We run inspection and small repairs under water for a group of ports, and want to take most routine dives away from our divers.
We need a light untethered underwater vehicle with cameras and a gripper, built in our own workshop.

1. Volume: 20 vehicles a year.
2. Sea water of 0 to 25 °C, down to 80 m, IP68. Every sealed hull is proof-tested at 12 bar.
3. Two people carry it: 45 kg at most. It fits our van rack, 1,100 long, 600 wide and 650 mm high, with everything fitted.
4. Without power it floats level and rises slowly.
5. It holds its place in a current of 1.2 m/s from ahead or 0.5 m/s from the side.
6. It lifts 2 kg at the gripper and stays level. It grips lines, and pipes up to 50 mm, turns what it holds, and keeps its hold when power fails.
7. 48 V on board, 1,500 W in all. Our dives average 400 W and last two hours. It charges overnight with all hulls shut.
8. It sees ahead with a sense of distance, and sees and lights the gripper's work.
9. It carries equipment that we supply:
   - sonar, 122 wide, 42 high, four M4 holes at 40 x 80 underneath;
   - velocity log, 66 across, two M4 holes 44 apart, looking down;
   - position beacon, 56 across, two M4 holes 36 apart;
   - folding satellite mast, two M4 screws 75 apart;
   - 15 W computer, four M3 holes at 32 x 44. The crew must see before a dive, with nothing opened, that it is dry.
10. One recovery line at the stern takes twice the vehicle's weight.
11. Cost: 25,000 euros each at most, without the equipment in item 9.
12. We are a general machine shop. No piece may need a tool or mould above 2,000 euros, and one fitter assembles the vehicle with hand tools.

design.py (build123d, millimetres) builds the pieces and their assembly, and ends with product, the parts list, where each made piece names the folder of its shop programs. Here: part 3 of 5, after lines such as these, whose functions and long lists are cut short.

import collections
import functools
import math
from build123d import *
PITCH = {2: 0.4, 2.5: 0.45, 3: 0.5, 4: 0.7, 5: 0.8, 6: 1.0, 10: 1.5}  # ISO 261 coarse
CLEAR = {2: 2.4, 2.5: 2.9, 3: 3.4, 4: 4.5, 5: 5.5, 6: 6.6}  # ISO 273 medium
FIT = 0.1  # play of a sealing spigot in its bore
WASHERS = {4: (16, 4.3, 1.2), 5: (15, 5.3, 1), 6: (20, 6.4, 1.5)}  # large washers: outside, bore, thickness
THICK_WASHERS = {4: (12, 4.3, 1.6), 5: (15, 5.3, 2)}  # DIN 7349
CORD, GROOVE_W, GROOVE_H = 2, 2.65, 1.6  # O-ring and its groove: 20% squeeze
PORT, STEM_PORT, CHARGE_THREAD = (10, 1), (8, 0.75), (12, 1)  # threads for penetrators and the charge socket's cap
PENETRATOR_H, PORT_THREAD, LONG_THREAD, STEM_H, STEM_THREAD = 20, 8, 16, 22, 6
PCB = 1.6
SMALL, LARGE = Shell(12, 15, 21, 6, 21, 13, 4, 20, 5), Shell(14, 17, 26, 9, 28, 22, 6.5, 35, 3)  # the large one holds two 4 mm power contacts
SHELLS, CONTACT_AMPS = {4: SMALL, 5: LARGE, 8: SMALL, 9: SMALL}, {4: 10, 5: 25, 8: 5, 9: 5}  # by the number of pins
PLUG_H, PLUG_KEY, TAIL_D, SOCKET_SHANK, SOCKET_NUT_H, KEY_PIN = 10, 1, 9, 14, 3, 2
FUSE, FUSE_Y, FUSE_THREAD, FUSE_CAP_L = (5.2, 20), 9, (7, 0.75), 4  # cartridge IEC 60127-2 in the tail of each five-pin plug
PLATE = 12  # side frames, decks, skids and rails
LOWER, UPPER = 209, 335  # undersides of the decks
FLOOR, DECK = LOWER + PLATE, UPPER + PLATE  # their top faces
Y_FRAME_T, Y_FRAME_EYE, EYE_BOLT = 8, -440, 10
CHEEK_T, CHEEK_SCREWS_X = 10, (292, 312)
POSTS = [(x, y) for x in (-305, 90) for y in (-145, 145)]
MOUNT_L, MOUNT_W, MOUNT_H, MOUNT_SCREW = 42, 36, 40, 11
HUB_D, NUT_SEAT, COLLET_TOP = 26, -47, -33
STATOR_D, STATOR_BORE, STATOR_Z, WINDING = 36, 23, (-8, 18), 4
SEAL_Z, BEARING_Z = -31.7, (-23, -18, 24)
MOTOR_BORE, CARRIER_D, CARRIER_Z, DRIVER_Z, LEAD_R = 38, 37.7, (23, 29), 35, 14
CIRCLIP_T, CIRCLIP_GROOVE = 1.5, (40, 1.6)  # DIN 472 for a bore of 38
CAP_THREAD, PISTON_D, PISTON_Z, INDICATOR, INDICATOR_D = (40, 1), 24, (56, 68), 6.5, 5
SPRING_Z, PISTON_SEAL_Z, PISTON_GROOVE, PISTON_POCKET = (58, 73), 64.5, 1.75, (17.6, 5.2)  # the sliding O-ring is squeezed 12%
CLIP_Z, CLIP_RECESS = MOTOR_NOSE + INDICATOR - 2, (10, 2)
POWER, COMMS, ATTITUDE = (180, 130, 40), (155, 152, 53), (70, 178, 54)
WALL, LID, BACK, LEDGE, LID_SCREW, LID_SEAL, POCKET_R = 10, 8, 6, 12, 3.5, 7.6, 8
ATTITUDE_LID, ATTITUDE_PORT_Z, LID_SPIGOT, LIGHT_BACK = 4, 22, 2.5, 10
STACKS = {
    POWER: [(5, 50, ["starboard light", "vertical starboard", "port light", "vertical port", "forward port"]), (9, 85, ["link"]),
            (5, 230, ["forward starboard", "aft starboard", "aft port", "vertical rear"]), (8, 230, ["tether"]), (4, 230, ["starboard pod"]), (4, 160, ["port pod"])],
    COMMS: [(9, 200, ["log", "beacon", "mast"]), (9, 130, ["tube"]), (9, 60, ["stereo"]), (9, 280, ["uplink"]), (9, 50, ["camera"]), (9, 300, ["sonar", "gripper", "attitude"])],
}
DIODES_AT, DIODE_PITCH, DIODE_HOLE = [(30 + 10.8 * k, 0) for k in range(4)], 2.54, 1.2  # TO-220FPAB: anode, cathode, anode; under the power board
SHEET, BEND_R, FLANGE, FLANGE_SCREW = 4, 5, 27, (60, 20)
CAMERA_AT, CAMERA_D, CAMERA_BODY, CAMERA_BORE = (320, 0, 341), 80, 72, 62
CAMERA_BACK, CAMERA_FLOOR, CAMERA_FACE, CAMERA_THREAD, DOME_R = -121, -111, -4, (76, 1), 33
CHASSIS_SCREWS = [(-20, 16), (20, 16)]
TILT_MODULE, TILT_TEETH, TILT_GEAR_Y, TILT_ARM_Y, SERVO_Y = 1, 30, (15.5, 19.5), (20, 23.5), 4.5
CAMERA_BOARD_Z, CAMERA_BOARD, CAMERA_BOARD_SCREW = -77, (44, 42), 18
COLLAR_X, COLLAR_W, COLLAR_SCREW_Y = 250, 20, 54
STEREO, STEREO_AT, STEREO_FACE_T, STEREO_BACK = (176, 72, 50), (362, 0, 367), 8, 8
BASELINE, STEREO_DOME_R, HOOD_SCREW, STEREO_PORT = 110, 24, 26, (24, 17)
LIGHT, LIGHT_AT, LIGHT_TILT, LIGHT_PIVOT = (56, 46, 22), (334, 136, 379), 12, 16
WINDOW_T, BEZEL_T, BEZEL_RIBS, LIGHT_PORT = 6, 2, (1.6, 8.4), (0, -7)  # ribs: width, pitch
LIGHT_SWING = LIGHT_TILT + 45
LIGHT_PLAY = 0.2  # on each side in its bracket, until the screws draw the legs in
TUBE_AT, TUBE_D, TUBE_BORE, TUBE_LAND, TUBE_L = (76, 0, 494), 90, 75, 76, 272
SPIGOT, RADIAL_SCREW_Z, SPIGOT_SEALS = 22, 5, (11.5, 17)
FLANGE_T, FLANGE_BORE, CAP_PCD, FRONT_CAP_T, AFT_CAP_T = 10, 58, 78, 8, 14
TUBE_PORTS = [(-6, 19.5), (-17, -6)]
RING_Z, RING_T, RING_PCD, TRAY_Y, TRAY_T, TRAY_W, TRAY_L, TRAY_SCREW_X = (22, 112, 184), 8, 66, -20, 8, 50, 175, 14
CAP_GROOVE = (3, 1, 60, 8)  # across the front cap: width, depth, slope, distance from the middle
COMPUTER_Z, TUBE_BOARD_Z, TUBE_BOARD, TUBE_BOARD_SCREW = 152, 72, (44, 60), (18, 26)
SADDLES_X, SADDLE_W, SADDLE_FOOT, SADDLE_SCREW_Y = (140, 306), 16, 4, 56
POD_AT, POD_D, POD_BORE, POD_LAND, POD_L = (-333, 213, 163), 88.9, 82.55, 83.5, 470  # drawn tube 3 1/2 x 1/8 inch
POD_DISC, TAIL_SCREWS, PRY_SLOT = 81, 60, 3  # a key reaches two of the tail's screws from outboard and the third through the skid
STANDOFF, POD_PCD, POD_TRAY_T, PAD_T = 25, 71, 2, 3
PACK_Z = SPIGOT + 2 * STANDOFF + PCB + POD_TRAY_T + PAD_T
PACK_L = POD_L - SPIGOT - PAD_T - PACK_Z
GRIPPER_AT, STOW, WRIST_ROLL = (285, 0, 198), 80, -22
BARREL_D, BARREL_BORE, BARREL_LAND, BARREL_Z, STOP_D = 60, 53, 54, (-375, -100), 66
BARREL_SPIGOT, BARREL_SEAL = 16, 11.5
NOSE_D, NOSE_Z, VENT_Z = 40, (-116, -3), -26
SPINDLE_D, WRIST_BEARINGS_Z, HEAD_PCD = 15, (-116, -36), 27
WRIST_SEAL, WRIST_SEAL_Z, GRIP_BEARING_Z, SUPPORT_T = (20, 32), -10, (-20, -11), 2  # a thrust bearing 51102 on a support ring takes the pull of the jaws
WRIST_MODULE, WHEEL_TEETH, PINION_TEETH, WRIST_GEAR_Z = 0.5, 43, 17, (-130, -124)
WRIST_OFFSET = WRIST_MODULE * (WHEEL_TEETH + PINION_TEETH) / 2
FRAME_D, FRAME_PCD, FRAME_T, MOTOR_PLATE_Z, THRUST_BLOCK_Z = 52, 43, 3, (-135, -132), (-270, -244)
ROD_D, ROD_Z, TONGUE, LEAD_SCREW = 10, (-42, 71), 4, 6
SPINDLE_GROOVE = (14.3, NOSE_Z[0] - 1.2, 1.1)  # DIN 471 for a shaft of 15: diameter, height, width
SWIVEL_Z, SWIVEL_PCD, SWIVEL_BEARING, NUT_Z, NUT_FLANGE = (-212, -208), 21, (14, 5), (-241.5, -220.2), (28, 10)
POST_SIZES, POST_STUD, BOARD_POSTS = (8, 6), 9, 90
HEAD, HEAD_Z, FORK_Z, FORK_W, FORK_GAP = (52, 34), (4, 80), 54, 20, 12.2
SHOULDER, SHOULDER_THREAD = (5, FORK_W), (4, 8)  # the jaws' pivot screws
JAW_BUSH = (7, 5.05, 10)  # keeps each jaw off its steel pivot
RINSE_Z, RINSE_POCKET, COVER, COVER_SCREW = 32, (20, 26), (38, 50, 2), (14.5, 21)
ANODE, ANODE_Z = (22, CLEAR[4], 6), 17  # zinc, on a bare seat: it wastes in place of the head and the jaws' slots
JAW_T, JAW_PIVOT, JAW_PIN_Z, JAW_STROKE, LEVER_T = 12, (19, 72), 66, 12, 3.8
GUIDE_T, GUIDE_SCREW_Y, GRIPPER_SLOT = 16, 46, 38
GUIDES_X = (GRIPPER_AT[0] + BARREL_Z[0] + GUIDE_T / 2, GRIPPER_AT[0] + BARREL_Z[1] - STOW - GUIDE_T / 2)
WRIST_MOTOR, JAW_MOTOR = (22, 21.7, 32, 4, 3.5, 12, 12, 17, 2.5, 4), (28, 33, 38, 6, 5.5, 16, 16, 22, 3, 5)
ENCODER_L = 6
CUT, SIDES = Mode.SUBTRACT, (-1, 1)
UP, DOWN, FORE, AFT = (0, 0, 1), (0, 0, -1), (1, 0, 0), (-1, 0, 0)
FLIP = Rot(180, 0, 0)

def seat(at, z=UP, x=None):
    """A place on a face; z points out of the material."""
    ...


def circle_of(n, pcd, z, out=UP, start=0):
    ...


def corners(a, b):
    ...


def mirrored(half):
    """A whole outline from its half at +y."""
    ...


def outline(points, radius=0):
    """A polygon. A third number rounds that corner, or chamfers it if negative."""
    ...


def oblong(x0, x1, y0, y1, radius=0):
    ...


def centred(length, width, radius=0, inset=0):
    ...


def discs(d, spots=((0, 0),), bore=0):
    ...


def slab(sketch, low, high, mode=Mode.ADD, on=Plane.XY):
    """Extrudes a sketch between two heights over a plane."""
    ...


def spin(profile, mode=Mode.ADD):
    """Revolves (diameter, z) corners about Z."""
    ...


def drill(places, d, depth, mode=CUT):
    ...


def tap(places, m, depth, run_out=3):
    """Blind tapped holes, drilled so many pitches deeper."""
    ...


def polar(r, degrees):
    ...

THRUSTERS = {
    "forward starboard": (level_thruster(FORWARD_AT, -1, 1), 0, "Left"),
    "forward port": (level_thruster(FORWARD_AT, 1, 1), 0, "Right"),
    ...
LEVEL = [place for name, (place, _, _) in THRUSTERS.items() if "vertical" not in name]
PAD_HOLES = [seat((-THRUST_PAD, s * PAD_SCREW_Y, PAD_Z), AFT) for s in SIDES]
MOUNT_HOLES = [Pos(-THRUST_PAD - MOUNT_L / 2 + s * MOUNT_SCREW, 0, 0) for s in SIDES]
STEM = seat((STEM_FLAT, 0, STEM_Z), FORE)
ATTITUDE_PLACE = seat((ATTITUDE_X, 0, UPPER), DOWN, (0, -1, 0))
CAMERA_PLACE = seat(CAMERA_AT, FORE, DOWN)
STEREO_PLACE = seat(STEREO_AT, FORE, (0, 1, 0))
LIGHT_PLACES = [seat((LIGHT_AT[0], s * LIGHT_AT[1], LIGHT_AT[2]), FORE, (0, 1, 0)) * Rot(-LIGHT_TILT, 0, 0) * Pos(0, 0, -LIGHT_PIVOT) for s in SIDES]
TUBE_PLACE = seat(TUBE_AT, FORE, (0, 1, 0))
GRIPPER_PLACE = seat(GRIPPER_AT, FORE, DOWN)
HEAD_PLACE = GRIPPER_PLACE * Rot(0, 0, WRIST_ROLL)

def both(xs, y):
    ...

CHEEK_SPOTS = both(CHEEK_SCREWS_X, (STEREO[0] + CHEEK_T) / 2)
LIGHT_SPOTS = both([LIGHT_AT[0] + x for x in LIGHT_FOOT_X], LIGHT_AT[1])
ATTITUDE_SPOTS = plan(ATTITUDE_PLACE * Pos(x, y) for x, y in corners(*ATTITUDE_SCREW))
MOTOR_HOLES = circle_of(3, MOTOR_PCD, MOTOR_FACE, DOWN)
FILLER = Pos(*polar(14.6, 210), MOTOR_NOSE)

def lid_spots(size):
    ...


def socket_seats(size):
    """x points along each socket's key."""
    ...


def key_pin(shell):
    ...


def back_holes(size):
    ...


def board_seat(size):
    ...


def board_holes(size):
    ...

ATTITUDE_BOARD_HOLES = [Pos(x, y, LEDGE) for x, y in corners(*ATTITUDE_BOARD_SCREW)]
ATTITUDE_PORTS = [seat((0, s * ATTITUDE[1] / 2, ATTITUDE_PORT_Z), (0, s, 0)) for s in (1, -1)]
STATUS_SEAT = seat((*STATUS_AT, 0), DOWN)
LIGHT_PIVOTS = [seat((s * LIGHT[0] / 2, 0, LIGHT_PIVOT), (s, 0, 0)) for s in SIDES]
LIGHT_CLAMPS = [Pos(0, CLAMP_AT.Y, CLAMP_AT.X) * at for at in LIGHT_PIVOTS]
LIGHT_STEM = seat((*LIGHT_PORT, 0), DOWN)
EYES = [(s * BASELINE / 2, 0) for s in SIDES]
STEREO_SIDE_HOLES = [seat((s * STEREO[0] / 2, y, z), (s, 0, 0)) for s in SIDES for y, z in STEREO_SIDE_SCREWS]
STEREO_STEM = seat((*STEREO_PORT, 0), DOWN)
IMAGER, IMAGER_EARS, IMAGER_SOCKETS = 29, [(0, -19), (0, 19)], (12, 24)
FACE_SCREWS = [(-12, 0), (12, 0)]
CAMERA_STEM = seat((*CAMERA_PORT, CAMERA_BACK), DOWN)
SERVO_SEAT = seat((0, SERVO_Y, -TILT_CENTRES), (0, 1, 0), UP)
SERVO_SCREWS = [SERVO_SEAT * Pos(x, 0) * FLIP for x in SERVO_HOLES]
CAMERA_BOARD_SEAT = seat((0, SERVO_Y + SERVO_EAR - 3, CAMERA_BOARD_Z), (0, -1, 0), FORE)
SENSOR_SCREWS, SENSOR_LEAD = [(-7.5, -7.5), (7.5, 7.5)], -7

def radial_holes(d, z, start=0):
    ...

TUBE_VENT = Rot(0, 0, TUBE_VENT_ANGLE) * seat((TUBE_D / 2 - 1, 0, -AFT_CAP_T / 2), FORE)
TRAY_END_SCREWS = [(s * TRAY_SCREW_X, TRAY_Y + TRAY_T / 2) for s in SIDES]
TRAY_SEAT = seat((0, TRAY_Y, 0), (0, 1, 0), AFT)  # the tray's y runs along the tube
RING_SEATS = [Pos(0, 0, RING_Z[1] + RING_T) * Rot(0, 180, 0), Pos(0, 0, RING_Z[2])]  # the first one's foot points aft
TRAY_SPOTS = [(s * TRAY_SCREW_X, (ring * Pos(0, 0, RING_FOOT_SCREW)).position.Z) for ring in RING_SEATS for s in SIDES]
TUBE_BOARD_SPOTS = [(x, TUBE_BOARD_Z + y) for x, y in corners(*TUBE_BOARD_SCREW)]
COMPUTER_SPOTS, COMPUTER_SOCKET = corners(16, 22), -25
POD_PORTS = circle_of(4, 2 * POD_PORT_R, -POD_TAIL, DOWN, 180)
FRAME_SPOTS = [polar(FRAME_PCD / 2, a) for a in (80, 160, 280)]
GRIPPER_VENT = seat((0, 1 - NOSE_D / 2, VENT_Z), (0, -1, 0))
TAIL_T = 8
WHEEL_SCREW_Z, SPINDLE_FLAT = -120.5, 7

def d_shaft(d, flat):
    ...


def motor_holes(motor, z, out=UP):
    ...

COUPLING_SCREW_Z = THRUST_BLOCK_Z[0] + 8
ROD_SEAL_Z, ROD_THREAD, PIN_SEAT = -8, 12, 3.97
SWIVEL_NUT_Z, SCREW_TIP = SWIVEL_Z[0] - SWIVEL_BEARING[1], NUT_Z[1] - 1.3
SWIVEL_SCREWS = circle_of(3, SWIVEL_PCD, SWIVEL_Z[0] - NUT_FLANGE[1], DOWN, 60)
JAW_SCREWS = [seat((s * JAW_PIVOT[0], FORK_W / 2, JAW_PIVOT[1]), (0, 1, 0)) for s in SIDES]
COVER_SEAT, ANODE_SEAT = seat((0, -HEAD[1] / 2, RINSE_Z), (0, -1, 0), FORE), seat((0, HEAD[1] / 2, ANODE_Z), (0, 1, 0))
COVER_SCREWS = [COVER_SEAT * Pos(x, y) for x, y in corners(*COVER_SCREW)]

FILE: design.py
def make_gripper_head():
    low, high = HEAD_Z
    with BuildPart() as head:
        slab(centred(*HEAD, -7), low, FORK_Z + 4)
        slab(outline([(-HEAD[0] / 2, FORK_Z), (HEAD[0] / 2, FORK_Z), (HEAD[0] / 2, high, 7), (-HEAD[0] / 2, high, 7)]), -FORK_W / 2, FORK_W / 2, on=Plane.XZ)
        slab(centred(60, FORK_GAP), FORK_Z, high, CUT)
        slab(discs(ROD_D + 0.5), low, FORK_Z, CUT)
        slab(discs(16), low, low + 3.5, CUT)
        tap(circle_of(4, HEAD_PCD, low, DOWN, 45), 3, 7)
        drill(JAW_SCREWS, *SHOULDER)
        slab(Pos(0, RINSE_Z) * centred(*RINSE_POCKET, 6), 0, HEAD[1] / 2, CUT, Plane.XZ)  # silt off the rod gathers under the cover
        slab(discs(5.5, [(0, RINSE_Z)]), -HEAD[1] / 2, 0, CUT, Plane.XZ)  # and is rinsed out here
        tap(COVER_SCREWS, 3, 5)
        tap([ANODE_SEAT], 4, 7.1)
    return head.part


def make_head_cover():
    with BuildPart() as cover:
        slab(centred(*COVER[:2], 3), 0, COVER[2])
        slab(discs(CLEAR[3], corners(*COVER_SCREW)) + centred(5.5, 14, 2.5), 0, COVER[2], CUT)
    return cover.part


JAW_LEVER = Vector(JAW_PIN_Z - JAW_PIVOT[1], -JAW_PIVOT[0])  # from the pivot to the rod's pin


def make_jaw():
    """About its pivot: x forward, y away from the other jaw."""
    bite, way = 0.1 - JAW_PIVOT[0], math.degrees(math.atan2(JAW_LEVER.Y, JAW_LEVER.X))
    with BuildPart() as jaw:
        slab(outline([(-7, 7, 6), (22, 9, 30), (62, 5, 90), (96, -4, 40), (113, -13, 4), (113, bite), (24, bite, 1), (17, -10, 4), (4, -10, 4), (-2, -27, 5), (-14, -23, 5)]), 0, JAW_T)
        slab(outline([(-20, -8), (16, -8, 4), (22, -14, 4), (22, -35), (-20, -35)]), LEVER_T, JAW_T, CUT)
        for x, d, off in ((45, 14, 0), (72, 35, 9), (97, 10, 0)):
            slab(discs(d, [(x, bite - off)]), 0, JAW_T, CUT)
        slab(discs(4.5, [(20, 0), (34, -3), (54, -3)]), 0, JAW_T, CUT)
        slab(discs(JAW_BUSH[0]), 0, JAW_T, CUT)
        with BuildSketch(), Locations(polar(JAW_LEVER.length - 0.4, way)):
            SlotCenterToCenter(1.6, 4.1, rotation=way)
        extrude(amount=JAW_T, mode=CUT)
    return jaw.part


def make_gripper_board():  # a ring round the jaw motor
    with BuildPart() as board:
        slab(discs(FRAME_D, bore=JAW_MOTOR[0] + 1), 0, PCB)
        slab(discs(3.2, FRAME_SPOTS), 0, PCB, CUT)
    return board.part


def make_gear_motor(motor):
    d, gearbox, can, shaft, _, _, boss, _, m, deep = motor
    end = -gearbox - can
    with BuildPart() as unit:
        spin([(shaft + 0.2, 2), (boss, 2), (boss, 0), (d, 0, -0.4), (d, -gearbox), (d - 0.3, -gearbox), (d - 0.3, end, 0.7), (d - 2, end), (d - 2, end - ENCODER_L, -0.5),
              (0, end - ENCODER_L), (0, -deep), (shaft + 0.2, -deep)])
        drill(motor_holes(motor, 0), m, deep)
    return unit.part


def make_gear_motor_shaft(motor):
    shaft, flat, length, deep = *motor[3:6], motor[9]
    with BuildPart() as output:
        slab(discs(shaft), -deep, 4)
        slab(d_shaft(shaft, flat), 4, length)
    return output.part


# ---------------------------------------------------------------- Standard parts

# Thread: head diameter, head height, key
CAP_HEADS = {3: (5.5, 3, 2.5), 4: (7, 4, 3), 5: (8.5, 5, 4), 6: (10, 6, 5)}  # ISO 4762
BUTTON_HEADS = {2.5: (4.7, 1.4, 1.5), 3: (5.7, 1.65, 2), 4: (7.6, 2.2, 2.5), 5: (9.5, 2.75, 3), 6: (10.5, 3.3, 4)}  # ISO 7380
PAN_HEADS = {2.2: (4.2, 1.8), 2.9: (5.5, 2.4)}


def hexagon(across):
    return outline([polar(across / math.sqrt(3), 60 * k) for k in range(6)])


def make_sleeve(d, bore, length):
    with BuildPart() as sleeve:
        slab(discs(d, bore=bore), 0, length)
    return sleeve.part


def make_cap_screw(m, length):
    d, high, key = CAP_HEADS[m]
    with BuildPart() as screw:
        spin([(0, -length), (m, -length, -0.12 * m), (m, 0), (d, 0), (d, high, -0.1 * m), (0, high)])
        slab(hexagon(key), 0.45 * high, high, CUT)
    return screw.part


def make_button_screw(m, length):
    d, high, key = BUTTON_HEADS[m]
    with BuildPart() as screw:
        spin([(0, -length), (m, -length, -0.12 * m), (m, 0), (d, 0), (d, 0.2 * high), (0.8 * d, 0.65 * high), (0.48 * d, high), (0, high)])
        slab(hexagon(key), 0.3 * high, high, CUT)
    return screw.part


def make_tapping_screw(m, length):
    d, high = PAN_HEADS[m]
    with BuildPart() as screw:
        spin([(0, -length), (0.2 * m, -length), (m, 0.8 * m - length), (m, 0), (d, 0), (d, high, -0.4 * high), (0, high)])
        for size in ((m, 0.5), (0.5, m)):
            slab(centred(*size), high / 2, high, CUT)
    return screw.part


def make_set_screw(m, length):
    with BuildPart() as screw:
        spin([(0, -length), (m, -length, -0.12 * m), (m, 0), (0, 0)])
        slab(hexagon(m / 2), -m / 2, 0, CUT)
    return screw.part


def make_thumbscrew():
    with BuildPart() as screw:
        spin([(0, -12), (5, -12, -0.5), (5, 0), (10, 0), (10, 7.5), (20, 7.5, -0.5), (20, 11.5, -0.5), (0, 11.5)])
        slab(discs(1, [polar(10.1, 15 * k) for k in range(24)]), 7.5, 11.5, CUT)
    return screw.part


def make_shoulder_screw():
    (d, length), (m, thread) = SHOULDER, SHOULDER_THREAD
    with BuildPart() as screw:
        spin([(0, -length - thread), (m, -length - thread, -0.5), (m, -length - 2), (3, -length - 2), (3, -length), (d, -length), (d, 0), (9, 0), (9, 4, -0.4), (0, 4)])
        slab(hexagon(2.5), 2, 4, CUT)
    return screw.part


def make_nut(m, across, high, collar=0):
    with BuildPart() as nut:
        slab(hexagon(across), 0, high)
        if collar:
            slab(discs(0.94 * across), high, collar)
        slab(discs(m), 0, max(high, collar), CUT)
    return nut.part


def make_circlip():
    """Sprung into its groove, the gap toward x."""
    d = CIRCLIP_GROOVE[0]
    with BuildPart() as ring:
        slab(discs(d) - discs(d - 6, [(0.7, 0)]), 0, CIRCLIP_T)
        slab(discs(d, bore=d - 11) & oblong(0, d, -9, 9), 0, CIRCLIP_T)
        slab(oblong(0, d, -3.5, 3.5), 0, CIRCLIP_T, CUT)
        slab(discs(2.5, both([16.2], 6)), 0, CIRCLIP_T, CUT)
    return ring.part


def make_spindle_circlip():
    d = SPINDLE_GROOVE[0]
    with BuildPart() as ring:
        slab(discs(d + 3.4, [(-0.5, 0)]) + (discs(d + 6.6) & oblong(0, d, -4.5, 4.5)), 0, 1)
        slab(discs(d) + oblong(0, d, -0.8, 0.8) + discs(1.7, both([8.5], 2.6)), 0, 1, CUT)
    return ring.part


def make_indicator_clip():
    with BuildPart() as clip:
        slab(discs(9, bore=4) - outline(mirrored([(0, 1.3), (5, 2.6)])), 0, 0.7)
    return clip.part


GRIP_BEARING_D, GRIP_BEARING_H, GRIP_BALL = 28, 9, 4.762  # 51102
GRIP_TRACK = (SPINDLE_D + GRIP_BEARING_D) / 4


def make_thrust_race(bore, outside):
    with BuildPart() as washer:
        slab(discs(outside, bore=bore), 0, (GRIP_BEARING_H - 0.55 * GRIP_BALL) / 2)
        fillet(washer.edges().filter_by(GeomType.CIRCLE).group_by(Axis.Z)[0], 0.3)
        with Locations((0, 0, GRIP_BEARING_H / 2 + 0.02 * GRIP_BALL - 0.02)):
            Torus(GRIP_TRACK, 0.52 * GRIP_BALL, mode=CUT)
    return washer.part


def make_grip_bearing_balls():
    with BuildPart() as balls:
        slab(discs(2 * GRIP_TRACK + 1.16 * GRIP_BALL, bore=2 * GRIP_TRACK - 1.16 * GRIP_BALL), -0.175 * GRIP_BALL, 0.175 * GRIP_BALL)  # cage
        with PolarLocations(GRIP_TRACK, 12):
            Sphere(GRIP_BALL / 2)
    return balls.part


def make_dowel(d, length):
    with BuildPart() as pin:
        spin([(0, 0), (d, 0, -0.1 * d), (d, length, -0.1 * d), (0, length)])
    return pin.part


def make_insert(m, d, length):
    with BuildPart() as insert:
        slab(discs(d, bore=m), -length, 0)
    return insert.part


def make_standoff(length, stud=6):
    with BuildPart() as standoff:
        slab(hexagon(5.5), 0, length)
        slab(discs(3), -stud, 0)
        drill([Pos(0, 0, length)], 3, min(7, length - 1))
    return standoff.part


def make_o_ring(bore, cord=CORD):
    with BuildPart() as ring:
        Torus((bore + cord) / 2, cord / 2)
    return ring.part


def make_shaft_seal(shaft, d):
    with BuildPart() as seal:
        spin([(shaft + 1.5, 0), (d, 0), (d, 7, -0.4), (d - 2.4, 7), (d - 2.4, 1.5), (shaft + 3.5, 1.5), (shaft + 3.5, 6), (shaft + 1, 6), (shaft, 5), (shaft, 4.4)])
    return seal.part


def make_eye_bolt():
    with BuildPart() as bolt:
        spin([(0, -17), (EYE_BOLT, -17, -1), (EYE_BOLT, 0), (25, 0), (25, 8, -2), (0, 8)])
        with Locations((0, 0, 22.7)):
            Torus(17.5, 5, rotation=(90, 0, 0))
    return bolt.part


def make_penetrator(thread=PORT_THREAD):
    with BuildPart() as body:
        spin([(0, -thread), (PORT[0], -thread, -0.6), (PORT[0], 0), (12, 0), (12, 12), (9, PENETRATOR_H), (0, PENETRATOR_H)])
        slab(hexagon(14), 0, 5)
    return body.part


def make_cable_stem():
    with BuildPart() as body:
        spin([(0, -STEM_THREAD), (STEM_PORT[0], -STEM_THREAD, -0.3), (STEM_PORT[0], 0), (10, 0), (10, STEM_H - 4), (8, STEM_H), (0, STEM_H)])
        slab(hexagon(11), 0, 5)
    return body.part


def make_status_lamp():
    with BuildPart() as lamp:
        spin([(0, -BACK), (STEM_PORT[0], -BACK, -0.3), (STEM_PORT[0], 0), (10, 0), (10, 1.5, -0.8), (0, 1.5)])
    return lamp.part


def make_charge_cap():
    with BuildPart() as cap:
        spin([(12, 5), (18, 5, -0.5), (18, 20, 1.5), (0, 20), (0, 17), (12, 17)])
        slab(discs(3, [polar(9.7, 45 * k) for k in range(8)]), 8, 20, CUT)
    return cap.part


def make_port_fitting(d, height, thread=PORT_THREAD):
    """A sensor or valve in a bolt M10 x 1."""
    with BuildPart() as body:
        spin([(0, -thread), (PORT[0], -thread, -0.6), (PORT[0], 0), (d, 0), (d, height, -1), (4, height), (4, height - 1), (0, height - 1)])
        slab(hexagon(14), 0, 5)
    return body.part


def make_isolator():
    with BuildPart() as switch:
        add(make_port_fitting(12, 12))
        slab(discs(18), 10, 20)
        slab(discs(4, [polar(9.5, 45 * k) for k in range(8)]), 10, 20, CUT)
    return switch.part


def make_vent_plug():
    with BuildPart() as plug:
        spin([(0, -6), (6, -6, -0.6), (6, 0), (10.5, 0), (10.5, 7), (18, 7, -0.6), (18, 13, 1.5), (0, 13)])
        slab(hexagon(4), 10, 13, CUT)
    return plug.part


def keyed(shell, play=0):
    """A connector's recess or spigot, with the key's flat toward x."""
    return d_shaft(shell.recess - play, shell.recess - play - PLUG_KEY)


def make_socket(shell):
    with BuildPart() as socket:
        spin([(0, -SOCKET_SHANK), (shell.thread, -SOCKET_SHANK, -0.6), (shell.thread, 0), (shell.flange, 0), (shell.flange, shell.flange_h, -0.5), (0, shell.flange_h)])
        drill([key_pin(shell)], KEY_PIN, KEY_PIN, Mode.ADD)
        slab(keyed(shell), shell.flange_h - shell.recess_h, shell.flange_h, CUT)
        drill([Pos(0, 0, shell.flange_h)], 3, shell.flange_h + 6)
    return socket.part


def make_blanking_plug(shell, height=None):
    with BuildPart() as plug:
        spin([(0, 0), (shell.plug, 0, 1), (shell.plug, height or shell.blank_h, 1), (0, height or shell.blank_h)])
        slab(keyed(shell, FIT), 0.5 - shell.recess_h, 0)
        chamfer(plug.edges().group_by(Axis.Z)[0], 0.5)
        slab(discs(CLEAR[3]), -shell.recess_h, PLUG_H, CUT)
    return plug.part

def make_stacking_plug(shell):
    """Pins below, a socket above; the cable leaves along x."""
    with BuildPart() as plug:
        add(make_blanking_plug(shell, PLUG_H))
        drill([seat((shell.tail, 0, PLUG_H / 2), FORE)], TAIL_D, shell.tail - shell.recess / 2 - 1, Mode.ADD)
        slab(keyed(shell), PLUG_H - shell.recess_h, PLUG_H, CUT)
    return plug.part


FUSE_SEAT = seat((LARGE.tail, FUSE_Y, PLUG_H / 2), FORE)


def make_fused_plug():
    """The bus passes straight up through it; its own cable is fed through a fuse."""
    with BuildPart() as plug:
        add(make_blanking_plug(LARGE, PLUG_H))
        slab(oblong(-TAIL_D / 2, FUSE_Y + TAIL_D / 2, 0.2, PLUG_H - 0.2, 3), LARGE.recess / 4, LARGE.tail, on=Plane.YZ)
        slab(keyed(LARGE), PLUG_H - LARGE.recess_h, PLUG_H, CUT)
        drill([FUSE_SEAT], FUSE_THREAD[0], FUSE_CAP_L + 1.5)
        drill([FUSE_SEAT], FUSE[0] + 2 * FIT, FUSE_CAP_L + FUSE[1])
    return plug.part


def make_fuse_cap():
    d = FUSE_THREAD[0]
    with BuildPart() as cap:
        spin([(0, -FUSE_CAP_L), (d, -FUSE_CAP_L, -0.4), (d, 0), (d + 2, 0), (d + 2, 2, -0.4), (0, 2)])
        slab(hexagon(3), 0, 2, CUT)
    return cap.part


def make_tube_socket():
    with BuildPart() as socket:
        spin([(0, -12), (PORT[0], -12, -0.6), (PORT[0], 0), (16, 0), (16, 24, -1), (0, 24)])
        slab(hexagon(19), 0, 6)
    return socket.part


def make_locking_sleeve():
    with BuildPart() as sleeve:
        spin([(16, 8), (34, 8, 2), (34, 72, 3), (24, 72), (24, 24), (16, 24)])
        slab(discs(4, [polar(18, 30 * k) for k in range(12)]), 14, 64, CUT)
    return sleeve.part


TUBE_PLUG_L = 160


def make_tube_plug():
    with BuildPart() as plug:
        spin([(0, 24), (24, 24), (24, 120, 30), (11, TUBE_PLUG_L), (0, TUBE_PLUG_L)])
    return plug.part


# ---------------------------------------------------------------- Putting it together

PLACES, BODIES, JOINS, JOINTS, DRIVES, COUPLES, LOOPS, STOPS, SPRINGS = {}, {"vehicle": []}, [], [], [], [], [], [], []
UNITS = {}  # the copies that the wiring reaches, by unit


def point(place, at=(0, 0, 0)):
    return [round(v, 3) for v in (place * Pos(*at)).position]


def heading(place, way=UP):
    return [round(v, 6) for v in (place * Pos(*way)).position - place.position]


class Bench:
    """A sub-assembly. Places and ways are given in its own coordinates, in the order of fitting."""

    def __init__(self, name, place=Location(), body=None):
        self.name, self.place, self.body, self.steps = name, place, body, []

    def add(self, piece, at=Location(), body=None, **joins):
        PLACES.setdefault(piece, []).append(self.place * at)
        copy = f"{piece}-{len(PLACES[piece])}"
        if body or self.body:
            BODIES.setdefault(body or self.body, []).append(copy)
        JOINS.extend([copy, other, kind] for kind, other in joins.items())
        return copy

    def step(self, copies, way, travel):
        self.steps.append({"put": copies, "in_place": way} if isinstance(way, str) else {"put": copies, "from": heading(self.place, way), "travel": travel})

    def put(self, piece, at=Location(), way=UP, travel=120, body=None, **joins):
        copy = self.add(piece, at, body, **joins)
        self.step([copy], way, travel)
        return copy

    def fit(self, piece, seats, grip=0, travel=None, **joins):
        """Screws and the like: each comes along its seat's axis, and stops at grip above it."""
        travel = travel or float(piece.rpartition("x")[2]) + 2
        copies, by_way = [], {}
        for place in seats:
            copies.append(self.add(piece, place * Pos(0, 0, grip), **joins))
            by_way.setdefault(tuple(heading(place)), []).append(copies[-1])
        for way, together in by_way.items():
            self.step(together, way, travel)
        return copies

    def bolt(self, screw, m, seats):
        """Screws on large washers."""
        self.fit(f"Wide washer M{m}", seats, travel=30)
        self.fit(screw, seats, WASHERS[m][2])

    def bearing(self, size, z, housing, body, way, travel=120):
        rings = [self.add(f"Bearing {size} outer ring", Pos(0, 0, z), press=housing), self.add(f"Bearing {size} inner ring", Pos(0, 0, z), body)]
        self.step(rings, way, travel)
        return rings[1]

    def seals(self, size, heights, way=UP):
        return [self.put(f"O-ring {size}", Pos(0, 0, z), way, 30) for z in heights]

    def aside(self, name, at=Location(), body=None):
        return Bench(f"{self.name} {name}", self.place * at, body or self.body)

    def take(self, group, way=UP, travel=120):
        self.steps.append({"group": group.name, "steps": group.steps})
        self.step(["@" + group.name], way, travel)


def joint(name, kind, on, place, at=(0, 0, 0), axis=UP, **more):
    JOINTS.append({"name": name, "type": kind, "on": on, "moves": name, "at": point(place, at), "axis": heading(place, axis), **more})


def above(spots, z):
    return [Pos(x, y, z) for x, y in spots]


def below(spots, z):
    return [seat((x, y, z), DOWN) for x, y in spots]


def side_on(y):
    """Stands a piece that is drawn in side view at this y."""
    return Pos(0, y, 0) * Rot(90, 0, 0)


def build_thruster(name):
    place, turn, hand = THRUSTERS[name]
    unit = Bench(f"{name} thruster", place * Rot(0, 0, turn))
    housing = unit.put("Thruster housing")
    rings = [unit.bearing(688, z, housing, name, UP) for z in BEARING_Z[:2]]
    stator = unit.put("Thruster stator", glue=housing)
    running = unit.aside("rotor", body=name)
    shaft = running.put("Thruster shaft")
    rotor = running.put("Thruster rotor", Pos(0, 0, STATOR_Z[0]), glue=shaft)
    unit.take(running)
    rear = unit.aside("carrier")
    rings.append(rear.bearing(688, BEARING_Z[2], rear.put("Bearing carrier", press=housing), name, DOWN))
    unit.take(rear)
    unit.put("Circlip", Pos(0, 0, CARRIER_Z[1]))
    JOINS.extend([ring, shaft, "press"] for ring in rings)  # a push fit on ground journals, between shoulders
    # Until here a tube anvil backs the inner rings through the seal's empty seat; the seal follows over a fitting sleeve on the shaft's end
    unit.put("Shaft seal 8x22", Pos(0, 0, SEAL_Z), DOWN, press=housing)
    board = unit.put("Thruster board", Pos(0, 0, DRIVER_Z))
    unit.fit("Button screw M3x6", [Pos(0, 0, DRIVER_Z)], PCB)
    stem, = unit.fit("Cable stem", [STEM], travel=20)
    nose = unit.aside("cap")
    cap = nose.put("Thruster cap")
    nose.seals("34.5x2", [56.5], DOWN)
    spring = nose.put("Compensator spring", Pos(0, 0, SPRING_Z[0]), DOWN)
    piston = nose.aside("piston", body=f"{name} oil")
    plunger = piston.put("Compensator piston")
    piston.seals("20.5x2", [PISTON_SEAL_Z], DOWN)
    nose.take(piston, DOWN)
    clip = nose.put("Indicator clip", Pos(0, 0, CLIP_Z), AFT, 20, piston.body)
    unit.take(nose)
    unit.fit("Filler screw", [FILLER], travel=10)
    shroud = unit.aside("duct", Rot(0, 0, -turn))
    shroud.fit("Insert M4x8", PAD_HOLES, press=shroud.put("Duct"))  # knurled, and melted in
    unit.take(shroud, DOWN)
    unit.fit("Button screw M3x10", MOTOR_HOLES, 4)
    unit.put("Collet", way=DOWN, body=name, press=shaft)  # it slides on, and grips when the nut draws it into the sleeve
    unit.put("Cone sleeve", way=DOWN, body=name)
    unit.put(f"{hand} propeller", way=DOWN, body=name)
    unit.put("Hub collar" if hand == "Right" else "Thick washer M5", Pos(0, 0, NUT_SEAT) * FLIP, DOWN, body=name)
    unit.put("Lock nut M5", Pos(0, 0, NUT_SEAT - THICK_WASHERS[5][2]) * FLIP, DOWN, body=name)
    joint(name, "hinge", "vehicle", place)
    rise = SPRING_Z[1] - PISTON_Z[1]
    joint(piston.body, "slide", "vehicle", place, (0, 0, PISTON_SEAL_Z), range=[-INDICATOR, rise], holds_by="load")  # it floats on the oil
    STOPS.extend([{"joint": piston.body, "at": -INDICATOR, "between": [clip, cap]}, {"joint": piston.body, "at": rise, "between": [plunger, cap]}])
    SPRINGS.append({"copy": spring, "from": ["vehicle", point(place, (0, 0, SPRING_Z[1]))], "to": [piston.body, point(place, (0, 0, SPRING_Z[0]))]})
    DRIVES.append({"joint": name, "by": [stator, rotor], "rated": 0.42, "peak": 0.67, "speed": 27400})  # 74 N of thrust at 4 A, 117 N at 8.5 A
    UNITS[name] = dict(place=unit.place, board=board, port=stem, stator=stator, wired=stem)
    return unit


def build_module(name, size, place, plate):
    unit = Bench(f"{name} module", place)
    box = unit.put(f"{name} box")
    if name == "Power":
        unit.fit("Status lamp", [STATUS_SEAT], travel=20)
        for at in DIODES_AT:
            unit.put("Battery diode", board_seat(size) * Pos(*at), glue=box, solder="Power board-1")  # on thermal adhesive
    sockets = []
    for at, (pins, _, _) in zip(socket_seats(size), STACKS[size]):
        sockets += unit.fit(f"Socket {pins}-pin", [at], travel=20)
        unit.fit(f"Socket nut M{SHELLS[pins].thread}", [at * FLIP], WALL, travel=10)
    board = unit.put(f"{name} board", board_seat(size))
    last = unit.fit("Button screw M3x6", board_holes(size), PCB)[-1]
    close_box(unit, name, size, LID)
    unit.put("Module plate", place.inverse() * plate, DOWN)
    unit.fit("Button screw M4x10", back_holes(size), SHEET)
    UNITS[name] = dict(place=place, board=board, sockets=sockets, stacks=STACKS[size], wired=last, seats=[place * at for at in socket_seats(size)])
    return unit


def close_box(unit, name, size, lid):
    top = size[2] - lid
    unit.put(f"{name} lid seal", Pos(0, 0, top - GROOVE_H / 2))
    unit.put(f"{name} lid", Pos(0, 0, top))
    unit.fit("Button screw M3x14", above(lid_spots(size), top), lid)


def build_attitude_module():
    unit = Bench("attitude module", ATTITUDE_PLACE)
    unit.put("Attitude box")
    board = unit.put("Attitude board", Pos(0, 0, LEDGE))
    unit.fit("Button screw M3x8", ATTITUDE_BOARD_HOLES, PCB)
    port, = unit.fit("Long penetrator", ATTITUDE_PORTS[:1], travel=20)
    sensor, = unit.fit("Depth sensor", ATTITUDE_PORTS[1:], travel=20)
    nuts = unit.fit("Port nut", [at * FLIP for at in ATTITUDE_PORTS], WALL, travel=10)
    close_box(unit, "Attitude", ATTITUDE, ATTITUDE_LID)
    UNITS["attitude"] = dict(place=unit.place, board=board, port=port, sensor=sensor, wired=nuts[-1])
    return unit


def build_light(name, place):
    unit = Bench(name, place, name)
    board = unit.put("Light board", Pos(0, 0, LIGHT_BACK) * Rot(0, 0, 180), glue=unit.put("Light body"))
    stem, = unit.fit("Cable stem", [LIGHT_STEM], travel=20)
    unit.put("Light seal", Pos(0, 0, LIGHT[2] - GROOVE_H / 2))
    unit.put("Light window", Pos(0, 0, LIGHT[2]))
    unit.put("Light bezel", Pos(0, 0, LIGHT[2] + WINDOW_T))
    unit.fit("Button screw M3x14", above(lid_spots(LIGHT), LIGHT[2]), WINDOW_T + BEZEL_T)
    x, y, _ = point(place, (0, 0, LIGHT_PIVOT))
    bracket = unit.put("Light bracket", place.inverse() * Pos(x, y, DECK), (0, -1, 0), body="vehicle")
    *_, clamp = unit.fit("Button screw M4x10", LIGHT_PIVOTS + LIGHT_CLAMPS, LIGHT_PLAY + SHEET)
    joint(name, "hinge", "vehicle", place, (0, 0, LIGHT_PIVOT), FORE, range=[0, LIGHT_SWING], holds_by=[clamp, bracket])  # aimed by hand before the float goes on
    STOPS.extend({"joint": name, "at": at, "between": [clamp, bracket]} for at in (0, LIGHT_SWING))
    UNITS[name] = dict(place=place, board=board, port=stem, wired=stem)
    return unit


def build_stereo_camera():
    unit, top = Bench("stereo camera", STEREO_PLACE), STEREO[2] + STEREO_FACE_T
    unit.put("Stereo housing")
    imagers = [unit.put("Stereo imager", at) for at in above(EYES, STEREO_BACK)]
    unit.fit("Button screw M3x6", above([(x + a, b) for x, _ in EYES for a, b in IMAGER_EARS], STEREO_BACK), 2)
    port, = unit.fit("Penetrator", [STEREO_STEM], travel=20)
    unit.put("Stereo face seal", Pos(0, 0, STEREO[2] - GROOVE_H / 2))
    unit.put("Stereo face", Pos(0, 0, STEREO[2]))
    unit.fit("Button screw M3x10", above(lid_spots(STEREO)[:4], top - 4))
    unit.fit("Cap screw M3x14", above(lid_spots(STEREO)[4:], top))
    unit.fit("Button screw M3x4", above(FACE_SCREWS, top))
    for x, _ in EYES:
        unit.put("O-ring 45x2", Pos(x, 0, top - GROOVE_H / 2))
        unit.put("Stereo dome", Pos(x, 0, top + 3))
        unit.put("Lens hood", Pos(x, 0, top))
        unit.fit("Button screw M3x10", above([(x + a, b) for a, b in corners(HOOD_SCREW - 3, HOOD_SCREW - 3)], top), 6)
    for s in SIDES:
        unit.put("Stereo cheek", STEREO_PLACE.inverse() * side_on(s * (STEREO[0] + CHEEK_T) / 2), (s, 0, 0))
    unit.fit("Black screw M4x16", STEREO_SIDE_HOLES, CHEEK_T)
    UNITS["stereo"] = dict(place=unit.place, port=port, imagers=imagers)
    return unit


def build_camera():
    unit = Bench("camera", CAMERA_PLACE)
    housing = unit.put("Camera housing")
    port, = unit.fit("Penetrator", [CAMERA_STEM], travel=20)
    inside = unit.aside("chassis")
    chassis = inside.put("Camera chassis")
    drive = inside.aside("drive", SERVO_SEAT)
    servo = [drive.add("Tilt servo"), drive.add("Tilt servo output", body="tilt servo")]
    drive.step(servo, UP, 30)
    pinion = drive.put("Tilt pinion", Pos(0, 0, TILT_GEAR_Y[0] - SERVO_Y), body="tilt servo", glue=servo[1])
    inside.take(drive, FORE)
    inside.fit("Tapping screw 2.2x6.5", SERVO_SCREWS)
    eye = inside.aside("cradle", body="camera tilt")
    cradle, sensor = eye.put("Tilt cradle"), eye.put("Camera sensor")
    eye.fit("Tapping screw 2.2x6.5", above(SENSOR_SCREWS, -2.5))
    inside.take(eye)
    inside.fit("Dowel 3x8", [seat((0, s * TILT_GEAR_Y[0], 0), (0, s, 0)) for s in SIDES], glue=chassis)
    board = inside.put("Camera board", CAMERA_BOARD_SEAT, FORE)
    inside.fit("Tapping screw 2.9x6.5", [CAMERA_BOARD_SEAT * Pos(s * CAMERA_BOARD_SCREW, 0) for s in SIDES], PCB)
    unit.take(inside, travel=150)
    unit.fit("Button screw M3x8", above(CHASSIS_SCREWS, CAMERA_FLOOR), 3)
    unit.seals("65.5x2", [CAMERA_FACE - GROOVE_H / 2])
    unit.put("Camera dome")
    unit.put("Dome ring")
    clamp = Bench("camera collar", seat((COLLAR_X, *CAMERA_AT[1:]), FORE, (0, 1, 0)))
    clamp.fit("Insert M4x8", [seat((-9, 44.5, 0), AFT)], press=clamp.put("Camera collar", clamp=housing))
    unit.take(clamp, DOWN)
    unit.fit("Black screw M4x16", [CAMERA_PLACE.inverse() * clamp.place * seat((9, 44.5, 0), FORE)])
    joint("camera tilt", "hinge", "vehicle", CAMERA_PLACE, axis=(0, 1, 0), range=[-80, 80])
    joint("tilt servo", "hinge", "vehicle", CAMERA_PLACE * SERVO_SEAT)
    COUPLES.append({"follows": "tilt servo", "drive": "camera tilt", "ratio": -1, "between": [pinion, cradle]})
    DRIVES.append({"joint": "camera tilt", "by": servo, "rated": 0.06, "peak": 0.17, "speed": 300})
    UNITS["camera"] = dict(place=unit.place, board=board, port=port, servo=servo[0], sensor=sensor, wired=board)
    return unit


def build_tube():
    unit, far_end = Bench("computer tube", TUBE_PLACE), Pos(0, 0, TUBE_L) * Rot(0, 180, 0)
    unit.put("Tube flange")
    unit.seals("72.5x2", SPIGOT_SEALS)
    rack = unit.aside("tray", TRAY_SEAT)
    rack.put("Computer tray")
    for ring in RING_SEATS:
        rack.put("Tray ring", TRAY_SEAT.inverse() * ring, (0, 1, 0), TRAY_L + 20)
    rack.put("Heat ring", TRAY_SEAT.inverse() * Pos(0, 0, RING_Z[0]), (0, -1, 0))
    rack.fit("Black screw M4x16", [TRAY_SEAT.inverse() * at for at in below(TRAY_END_SCREWS, RING_Z[0])])
    computer = rack.put("Computer", Pos(0, COMPUTER_Z, TRAY_T))  # its base plate lies on thermal paste
    rack.fit("Button screw M3x12", below([(x, COMPUTER_Z + y) for x, y in COMPUTER_SPOTS], 0))
    rack.fit("Tapping screw 2.9x16", above(TRAY_SPOTS, TRAY_T))
    rack.fit("Standoff M3x5", above(TUBE_BOARD_SPOTS, TRAY_T))
    board = rack.put("Tube board", Pos(0, TUBE_BOARD_Z, TRAY_T + 5))
    rack.fit("Button screw M3x5", above(TUBE_BOARD_SPOTS, TRAY_T + 5), PCB)
    unit.take(rack)
    unit.fit("Button screw M3x12", circle_of(4, RING_PCD, SPIGOT), RING_T)
    aft = unit.aside("aft cap", Pos(0, 0, -FLANGE_T))
    aft.put("Aft cap")
    aft.seals("54.5x2", [3.5])
    aft.fit("Vent plug", [TUBE_VENT], travel=20)
    blue, red = below(TUBE_PORTS, -AFT_CAP_T)
    port, socket = *aft.fit("Penetrator", [blue], travel=20), *aft.fit("Tube socket", [red], travel=20)
    unit.take(aft, DOWN)
    unit.fit("Cap screw M3x18", circle_of(6, CAP_PCD, -FLANGE_T, DOWN), AFT_CAP_T)
    unit.put("Clear tube", travel=TUBE_L)
    fore = unit.aside("front end", far_end)
    fore.put("Tube flange")
    fore.seals("72.5x2", SPIGOT_SEALS)
    lid = fore.aside("cap", Pos(0, 0, -FLANGE_T))
    lid.put("Front cap", Rot(0, 0, CAP_GROOVE[2]))
    lid.seals("54.5x2", [3.5])
    fore.take(lid, DOWN)
    fore.fit("Button screw M3x12", circle_of(6, CAP_PCD, -FLANGE_T, DOWN), FRONT_CAP_T)
    unit.take(fore)
    unit.fit("Button screw M3x12", [end * h for end in (Location(), far_end) for h in radial_holes(TUBE_D, RADIAL_SCREW_Z, 90)])
    plug = [unit.add("Tube plug", Pos(0, 0, -FLANGE_T) * red), unit.add("Locking sleeve", Pos(0, 0, -FLANGE_T) * red)]
    unit.step(plug, DOWN, 30)
    for x in SADDLES_X:
        at = Pos(0, 0, x - TUBE_AT[0]) * Rot(0, 0, -90)
        unit.put("Tube tie", at, "threaded", tie=(saddle := unit.put("Tube saddle", at, (0, -1, 0))))
        JOINS.append([saddle.replace("saddle", "tie"), "Clear tube-1", "tie"])
    UNITS["tube"] = dict(place=unit.place, board=board, port=port, socket=socket, plug=plug[0], computer=computer, wired="@" + aft.name)
    return unit


def build_pod(name, place):
    unit = Bench(name, place)
    unit.put("Pod tail")
    unit.seals("80x2", SPIGOT_SEALS)
    port, switch, _, inlet = (unit.fit(piece, [at], travel=30)[0] for piece, at in zip(("Penetrator", "Isolator", "Relief valve", "Charge socket"), POD_PORTS))
    unit.fit("Charge cap", POD_PORTS[3:], travel=30)
    posts = circle_of(3, POD_PCD, SPIGOT, start=60)
    unit.fit("Standoff M3x25", posts)
    board = unit.put("Battery board", Pos(0, 0, SPIGOT + STANDOFF))
    unit.fit("Standoff M3x25", posts, STANDOFF + PCB)
    tray = unit.put("Battery tray", Pos(0, 0, PACK_Z - PAD_T - POD_TRAY_T))
    unit.fit("Button screw M3x8", posts, 2 * STANDOFF + PCB + POD_TRAY_T)
    pack = unit.put("Battery pack", Pos(0, 0, PACK_Z), glue=unit.put("Battery pad", Pos(0, 0, PACK_Z - PAD_T), glue=tray))
    unit.put("Nose pad", Pos(0, 0, PACK_Z + PACK_L), glue=pack)
    unit.put("Pod tube", travel=POD_L)
    nose = unit.aside("nose", Pos(0, 0, POD_L) * FLIP)
    nose.put("Pod nose")
    nose.seals("80x2", SPIGOT_SEALS)
    unit.take(nose)
    unit.fit("Button screw M3x8", radial_holes(POD_D, RADIAL_SCREW_Z, TAIL_SCREWS) + radial_holes(POD_D, POD_L - RADIAL_SCREW_Z))
    UNITS[name] = dict(place=place, board=board, port=port, switch=switch, inlet=inlet, pack=pack, wired=board)
    return unit


def build_gripper():
    unit, rolled = Bench("gripper", GRIPPER_PLACE, "stowage"), Rot(0, 0, WRIST_ROLL)
    nose = unit.put("Gripper nose")
    unit.seals("50.5x2", [BARREL_Z[1] - BARREL_SEAL], DOWN)
    rings = [unit.bearing(6802, WRIST_BEARINGS_Z[1], nose, "wrist", UP)]
    unit.put("Support ring", Pos(0, 0, GRIP_BEARING_Z[0] - SUPPORT_T))
    unit.step([unit.add("Grip bearing housing washer", Pos(0, 0, GRIP_BEARING_Z[0])), unit.add("Grip bearing balls", Pos(0, 0, sum(GRIP_BEARING_Z) / 2))], UP, 40)
    unit.fit("Vent plug", [GRIPPER_VENT], travel=20)
    hand = unit.aside("hand", rolled, "wrist")
    spindle = hand.put("Wrist spindle")
    inner = hand.aside("rod", body="jaw rod")
    rod = inner.put("Push rod")
    inner.seals("8x1", [ROD_SEAL_Z], DOWN)
    inner.put("Cross pin", seat((0, -JAW_T / 2, JAW_PIN_Z), (0, 1, 0)), (0, 1, 0), press=rod)  # the fork's cheeks keep it in
    hand.put("Gripper head")
    hand.fit("Button screw M3x10", circle_of(4, HEAD_PCD, 0, DOWN, 45))
    for s, name in zip(SIDES, ("upper jaw", "lower jaw")):
        pivot = (s * JAW_PIVOT[0], -s * JAW_T / 2, JAW_PIVOT[1])
        finger = inner.aside(name, seat(pivot, (0, s, 0), UP), name)
        finger.put("Jaw bush", Pos(0, 0, (JAW_T - JAW_BUSH[2]) / 2), travel=20, press=finger.put("Jaw"))
        inner.take(finger, (0, -s, 0), 40)
        joint(name, "hinge", "wrist", HEAD_PLACE, pivot, (0, s, 0))
        LOOPS.append({"between": [name, "jaw rod"], "type": "slot", "at": point(HEAD_PLACE, (0, -s * 4, JAW_PIN_Z)), "axis": heading(HEAD_PLACE, (0, 1, 0)),
                      "along": heading(HEAD_PLACE, Vector(s * JAW_LEVER.Y, 0, JAW_LEVER.X).normalized())})
    hand.take(inner)
    hand.fit("Shoulder screw", JAW_SCREWS, travel=30)
    hand.fit("Thick washer M4", [h * FLIP for h in JAW_SCREWS], FORK_W, 12)
    hand.fit("Lock nut M4", [h * FLIP for h in JAW_SCREWS], FORK_W + THICK_WASHERS[4][2], 12)
    hand.fit("Head cover", [COVER_SEAT], travel=20)
    hand.fit("Button screw M3x6", COVER_SCREWS, COVER[2])
    hand.fit("Anode", [ANODE_SEAT], travel=20)
    hand.fit("Button screw M4x12", [ANODE_SEAT], ANODE[2])
    # The seal slides on from behind over a fitting cone, which is then drawn off; the flange presses it home through a split shim
    hand.put("Shaft seal 20x32", Pos(0, 0, WRIST_SEAL_Z), DOWN, 140, "stowage", press=nose)
    rings.append(hand.put("Grip bearing shaft washer", Pos(0, 0, GRIP_BEARING_Z[1]) * FLIP, DOWN, 140))  # pressed to the spindle's shoulder on the bench, so no force passes the balls
    unit.take(hand, travel=150)  # a tube anvil backs the front bearing's inner ring through the nose; the rear bearing follows, pressed on both rings
    rings.append(unit.bearing(6802, WRIST_BEARINGS_Z[0], nose, "wrist", DOWN))
    JOINS.extend([ring, spindle, "press"] for ring in rings)  # a push fit on the ground spindle
    unit.put("Spindle circlip", rolled * Pos(0, 0, SPINDLE_GROOVE[1] + 0.05), DOWN, 30, "wrist")
    wheel = unit.put("Wrist wheel", rolled, DOWN, body="wrist")
    unit.put("Set screw M3x3", rolled * seat((SPINDLE_FLAT + 3, 0, WHEEL_SCREW_Z), FORE), heading(rolled, FORE), 10, "wrist")
    unit.fit("Standoff M3x16", below(FRAME_SPOTS, NOSE_Z[0]))
    turning, at = unit.aside("wrist drive"), Pos(WRIST_OFFSET, 0, MOTOR_PLATE_Z[0])
    mesh = Rot(0, 0, -WRIST_ROLL * WHEEL_TEETH / PINION_TEETH)
    turning.put("Motor plate")
    wrist_motor = [turning.add("Wrist motor", at), turning.add("Wrist motor shaft", at * mesh, "wrist pinion")]
    turning.step(wrist_motor, DOWN, 30)
    turning.fit("Button screw M2.5x6", [at * h for h in motor_holes(WRIST_MOTOR, 3)])
    pinion = turning.put("Wrist pinion", Pos(WRIST_OFFSET, 0) * mesh, body="wrist pinion", glue=wrist_motor[1])
    unit.take(turning, DOWN)
    guides = unit.fit("Guide post", below(FRAME_SPOTS, MOTOR_PLATE_Z[0]), travel=20)  # they clamp the motor plate once it has been slid on its holes to a backlash of 0.08
    tie_rod = unit.put("Draw rod", way=DOWN, travel=200, body="jaw rod", glue=rod)  # locked with retaining compound, as is its nut
    plate = unit.put("Swivel plate", way=DOWN, body="jaw nut")
    unit.step([unit.add("Swivel bearing housing washer", Pos(0, 0, SWIVEL_NUT_Z + 1.5), "jaw nut"), unit.add("Swivel bearing shaft washer", Pos(0, 0, SWIVEL_NUT_Z), "jaw rod")], DOWN, 40)
    unit.put("Thin nut M6", Pos(0, 0, SWIVEL_NUT_Z) * FLIP, DOWN, 40, "jaw rod", glue=tie_rod)
    nut = unit.put("Jaw nut", way=DOWN, body="jaw nut")
    unit.step([unit.add("Button screw M3x14", at, "jaw nut") for at in SWIVEL_SCREWS], DOWN, 40)
    closing, at = unit.aside("jaw drive"), Pos(0, 0, THRUST_BLOCK_Z[0])
    closing.put("Thrust block")
    closing.step([closing.add("Thrust bearing housing washer", Pos(0, 0, THRUST_BLOCK_Z[1] - 6.5)), closing.add("Thrust bearing shaft washer", Pos(0, 0, THRUST_BLOCK_Z[1] - 8), "jaws")], DOWN, 40)
    shaft = closing.aside("screw", body="jaws")
    screw = shaft.put("Lead screw", glue=shaft.put("Screw coupling"))  # locked with retaining compound
    closing.take(shaft, DOWN, 240)
    closing.put("Thrust washer", at * Pos(0, 0, 2), DOWN)  # takes the screw's push as the jaws open; its thickness is chosen for an end play of 0.05 to 0.15
    jaw_motor = [closing.add("Jaw motor", at), closing.add("Jaw motor shaft", at, "jaws")]
    closing.step(jaw_motor, DOWN, 30)
    closing.fit("Cap screw M3x30", motor_holes(JAW_MOTOR, THRUST_BLOCK_Z[1]))
    closing.put("Set screw M3x4", seat((6.5, 0, COUPLING_SCREW_Z), FORE), FORE, 20, "jaws")
    unit.take(closing, DOWN, 220)
    posts = below(FRAME_SPOTS, THRUST_BLOCK_Z[1] - FRAME_T)
    unit.fit(f"Standoff M3x{BOARD_POSTS}", posts)
    board = unit.put("Gripper board", Pos(0, 0, THRUST_BLOCK_Z[1] - FRAME_T - BOARD_POSTS - PCB), DOWN)
    last = unit.fit("Button screw M3x6", posts, BOARD_POSTS + PCB)[-1]
    barrel = unit.put("Gripper barrel", Pos(0, 0, BARREL_Z[0]), DOWN, 290)
    for x in reversed(GUIDES_X):
        unit.put("Gripper guide", Pos(0, 0, x - GRIPPER_AT[0]), DOWN, 240, "vehicle")
    tail = unit.aside("tail", Pos(0, 0, BARREL_Z[0]))
    tail.put("Gripper tail")
    tail.seals("50.5x2", [BARREL_SEAL])
    port, = tail.fit("Penetrator", [Pos(0, 0, -TAIL_T) * FLIP], travel=20)
    unit.take(tail, DOWN)
    unit.fit("Button screw M3x8", radial_holes(BARREL_D, BARREL_Z[0] + RADIAL_SCREW_Z, 60) + radial_holes(BARREL_D, BARREL_Z[1] - RADIAL_SCREW_Z, 60))
    for step in unit.steps[-3:]:
        step["aside"] = {"Gripper guide-2": [2 * GUIDE_T, 0, 0]}
    for x in GUIDES_X:
        unit.put("Thumbscrew", seat((BARREL_D / 2 + 12, 0, x - GRIPPER_AT[0]), FORE), FORE, 20, "vehicle")
    joint("stowage", "slide", "vehicle", GRIPPER_PLACE, range=[-STOW, 0], holds_by=["Thumbscrew-2", barrel])
    joint("wrist", "hinge", "stowage", GRIPPER_PLACE)
    joint("wrist pinion", "hinge", "stowage", GRIPPER_PLACE, (WRIST_OFFSET, 0, MOTOR_PLATE_Z[0]))
    joint("jaws", "hinge", "stowage", GRIPPER_PLACE, (0, 0, THRUST_BLOCK_Z[0]), range=[-360 * JAW_STROKE / PITCH[LEAD_SCREW], 0])
    joint("jaw nut", "slide", "stowage", GRIPPER_PLACE, (0, 0, SWIVEL_Z[0]), range=[0, JAW_STROKE])
    joint("jaw rod", "slide", "wrist", GRIPPER_PLACE, range=[0, JAW_STROKE])
    LOOPS.append({"between": ["jaw rod", "jaw nut"], "at": point(GRIPPER_PLACE, (0, 0, SWIVEL_NUT_Z + 2)), "axis": heading(GRIPPER_PLACE)})
    STOPS.append({"joint": "jaw nut", "at": JAW_STROKE, "between": [plate, guides[0]]})
    STOPS.extend([{"joint": "stowage", "at": -STOW, "between": [nose, "Gripper guide-1"]}, {"joint": "stowage", "at": 0, "between": ["Gripper tail-1", "Gripper guide-2"]}])
    COUPLES.extend([{"follows": "wrist pinion", "drive": "wrist", "ratio": -WHEEL_TEETH / PINION_TEETH, "between": [pinion, wheel]},
                    {"follows": "jaw nut", "drive": "jaws", "ratio": -PITCH[LEAD_SCREW] / 360, "between": [nut, screw]}])
    DRIVES.extend([{"joint": "wrist", "by": wrist_motor, "rated": 0.55, "peak": 0.8, "speed": 210},
                   {"joint": "jaws", "by": jaw_motor, "rated": 0.6, "peak": 0.9, "speed": 360}])
    UNITS["gripper"] = dict(place=unit.place, board=board, port=port, wrist=wrist_motor[0], jaw=jaw_motor[0], wired=last)
    return unit


def build_upper_deck():
    unit = Bench("upper deck")
    unit.put("Upper deck")
    for at in above(POSTS, DECK):
        unit.put("Float post", at)
    unit.bolt("Button screw M6x25", 6, below(POSTS, UPPER))
    for name in list(THRUSTERS)[len(LEVEL):]:
        thruster, place = build_thruster(name), THRUSTERS[name][0]
        turned = thruster.place.inverse() * place
        thruster.put("Thruster mount", turned, heading(turned, AFT))
        thruster.fit("Cap screw M4x50", [turned * h for h in PAD_HOLES], MOUNT_L)
        unit.take(thruster, DOWN)
        unit.fit("Button screw M5x25", [place * h for h in MOUNT_HOLES], PLATE)
    unit.take(build_attitude_module(), DOWN)
    unit.fit("Button screw M4x20", above(ATTITUDE_SPOTS, DECK))
    unit.take(build_camera())
    unit.fit("Button screw M5x20", above(both([COLLAR_X], COLLAR_SCREW_Y), DECK + 8))
    unit.take(build_stereo_camera(), FORE)
    unit.fit("Button screw M5x20", below(CHEEK_SPOTS, UPPER))
    for name, place in zip(("starboard light", "port light"), LIGHT_PLACES):
        unit.take(build_light(name, place))
    unit.fit("Black screw M4x16", below(LIGHT_SPOTS, UPPER))
    return unit
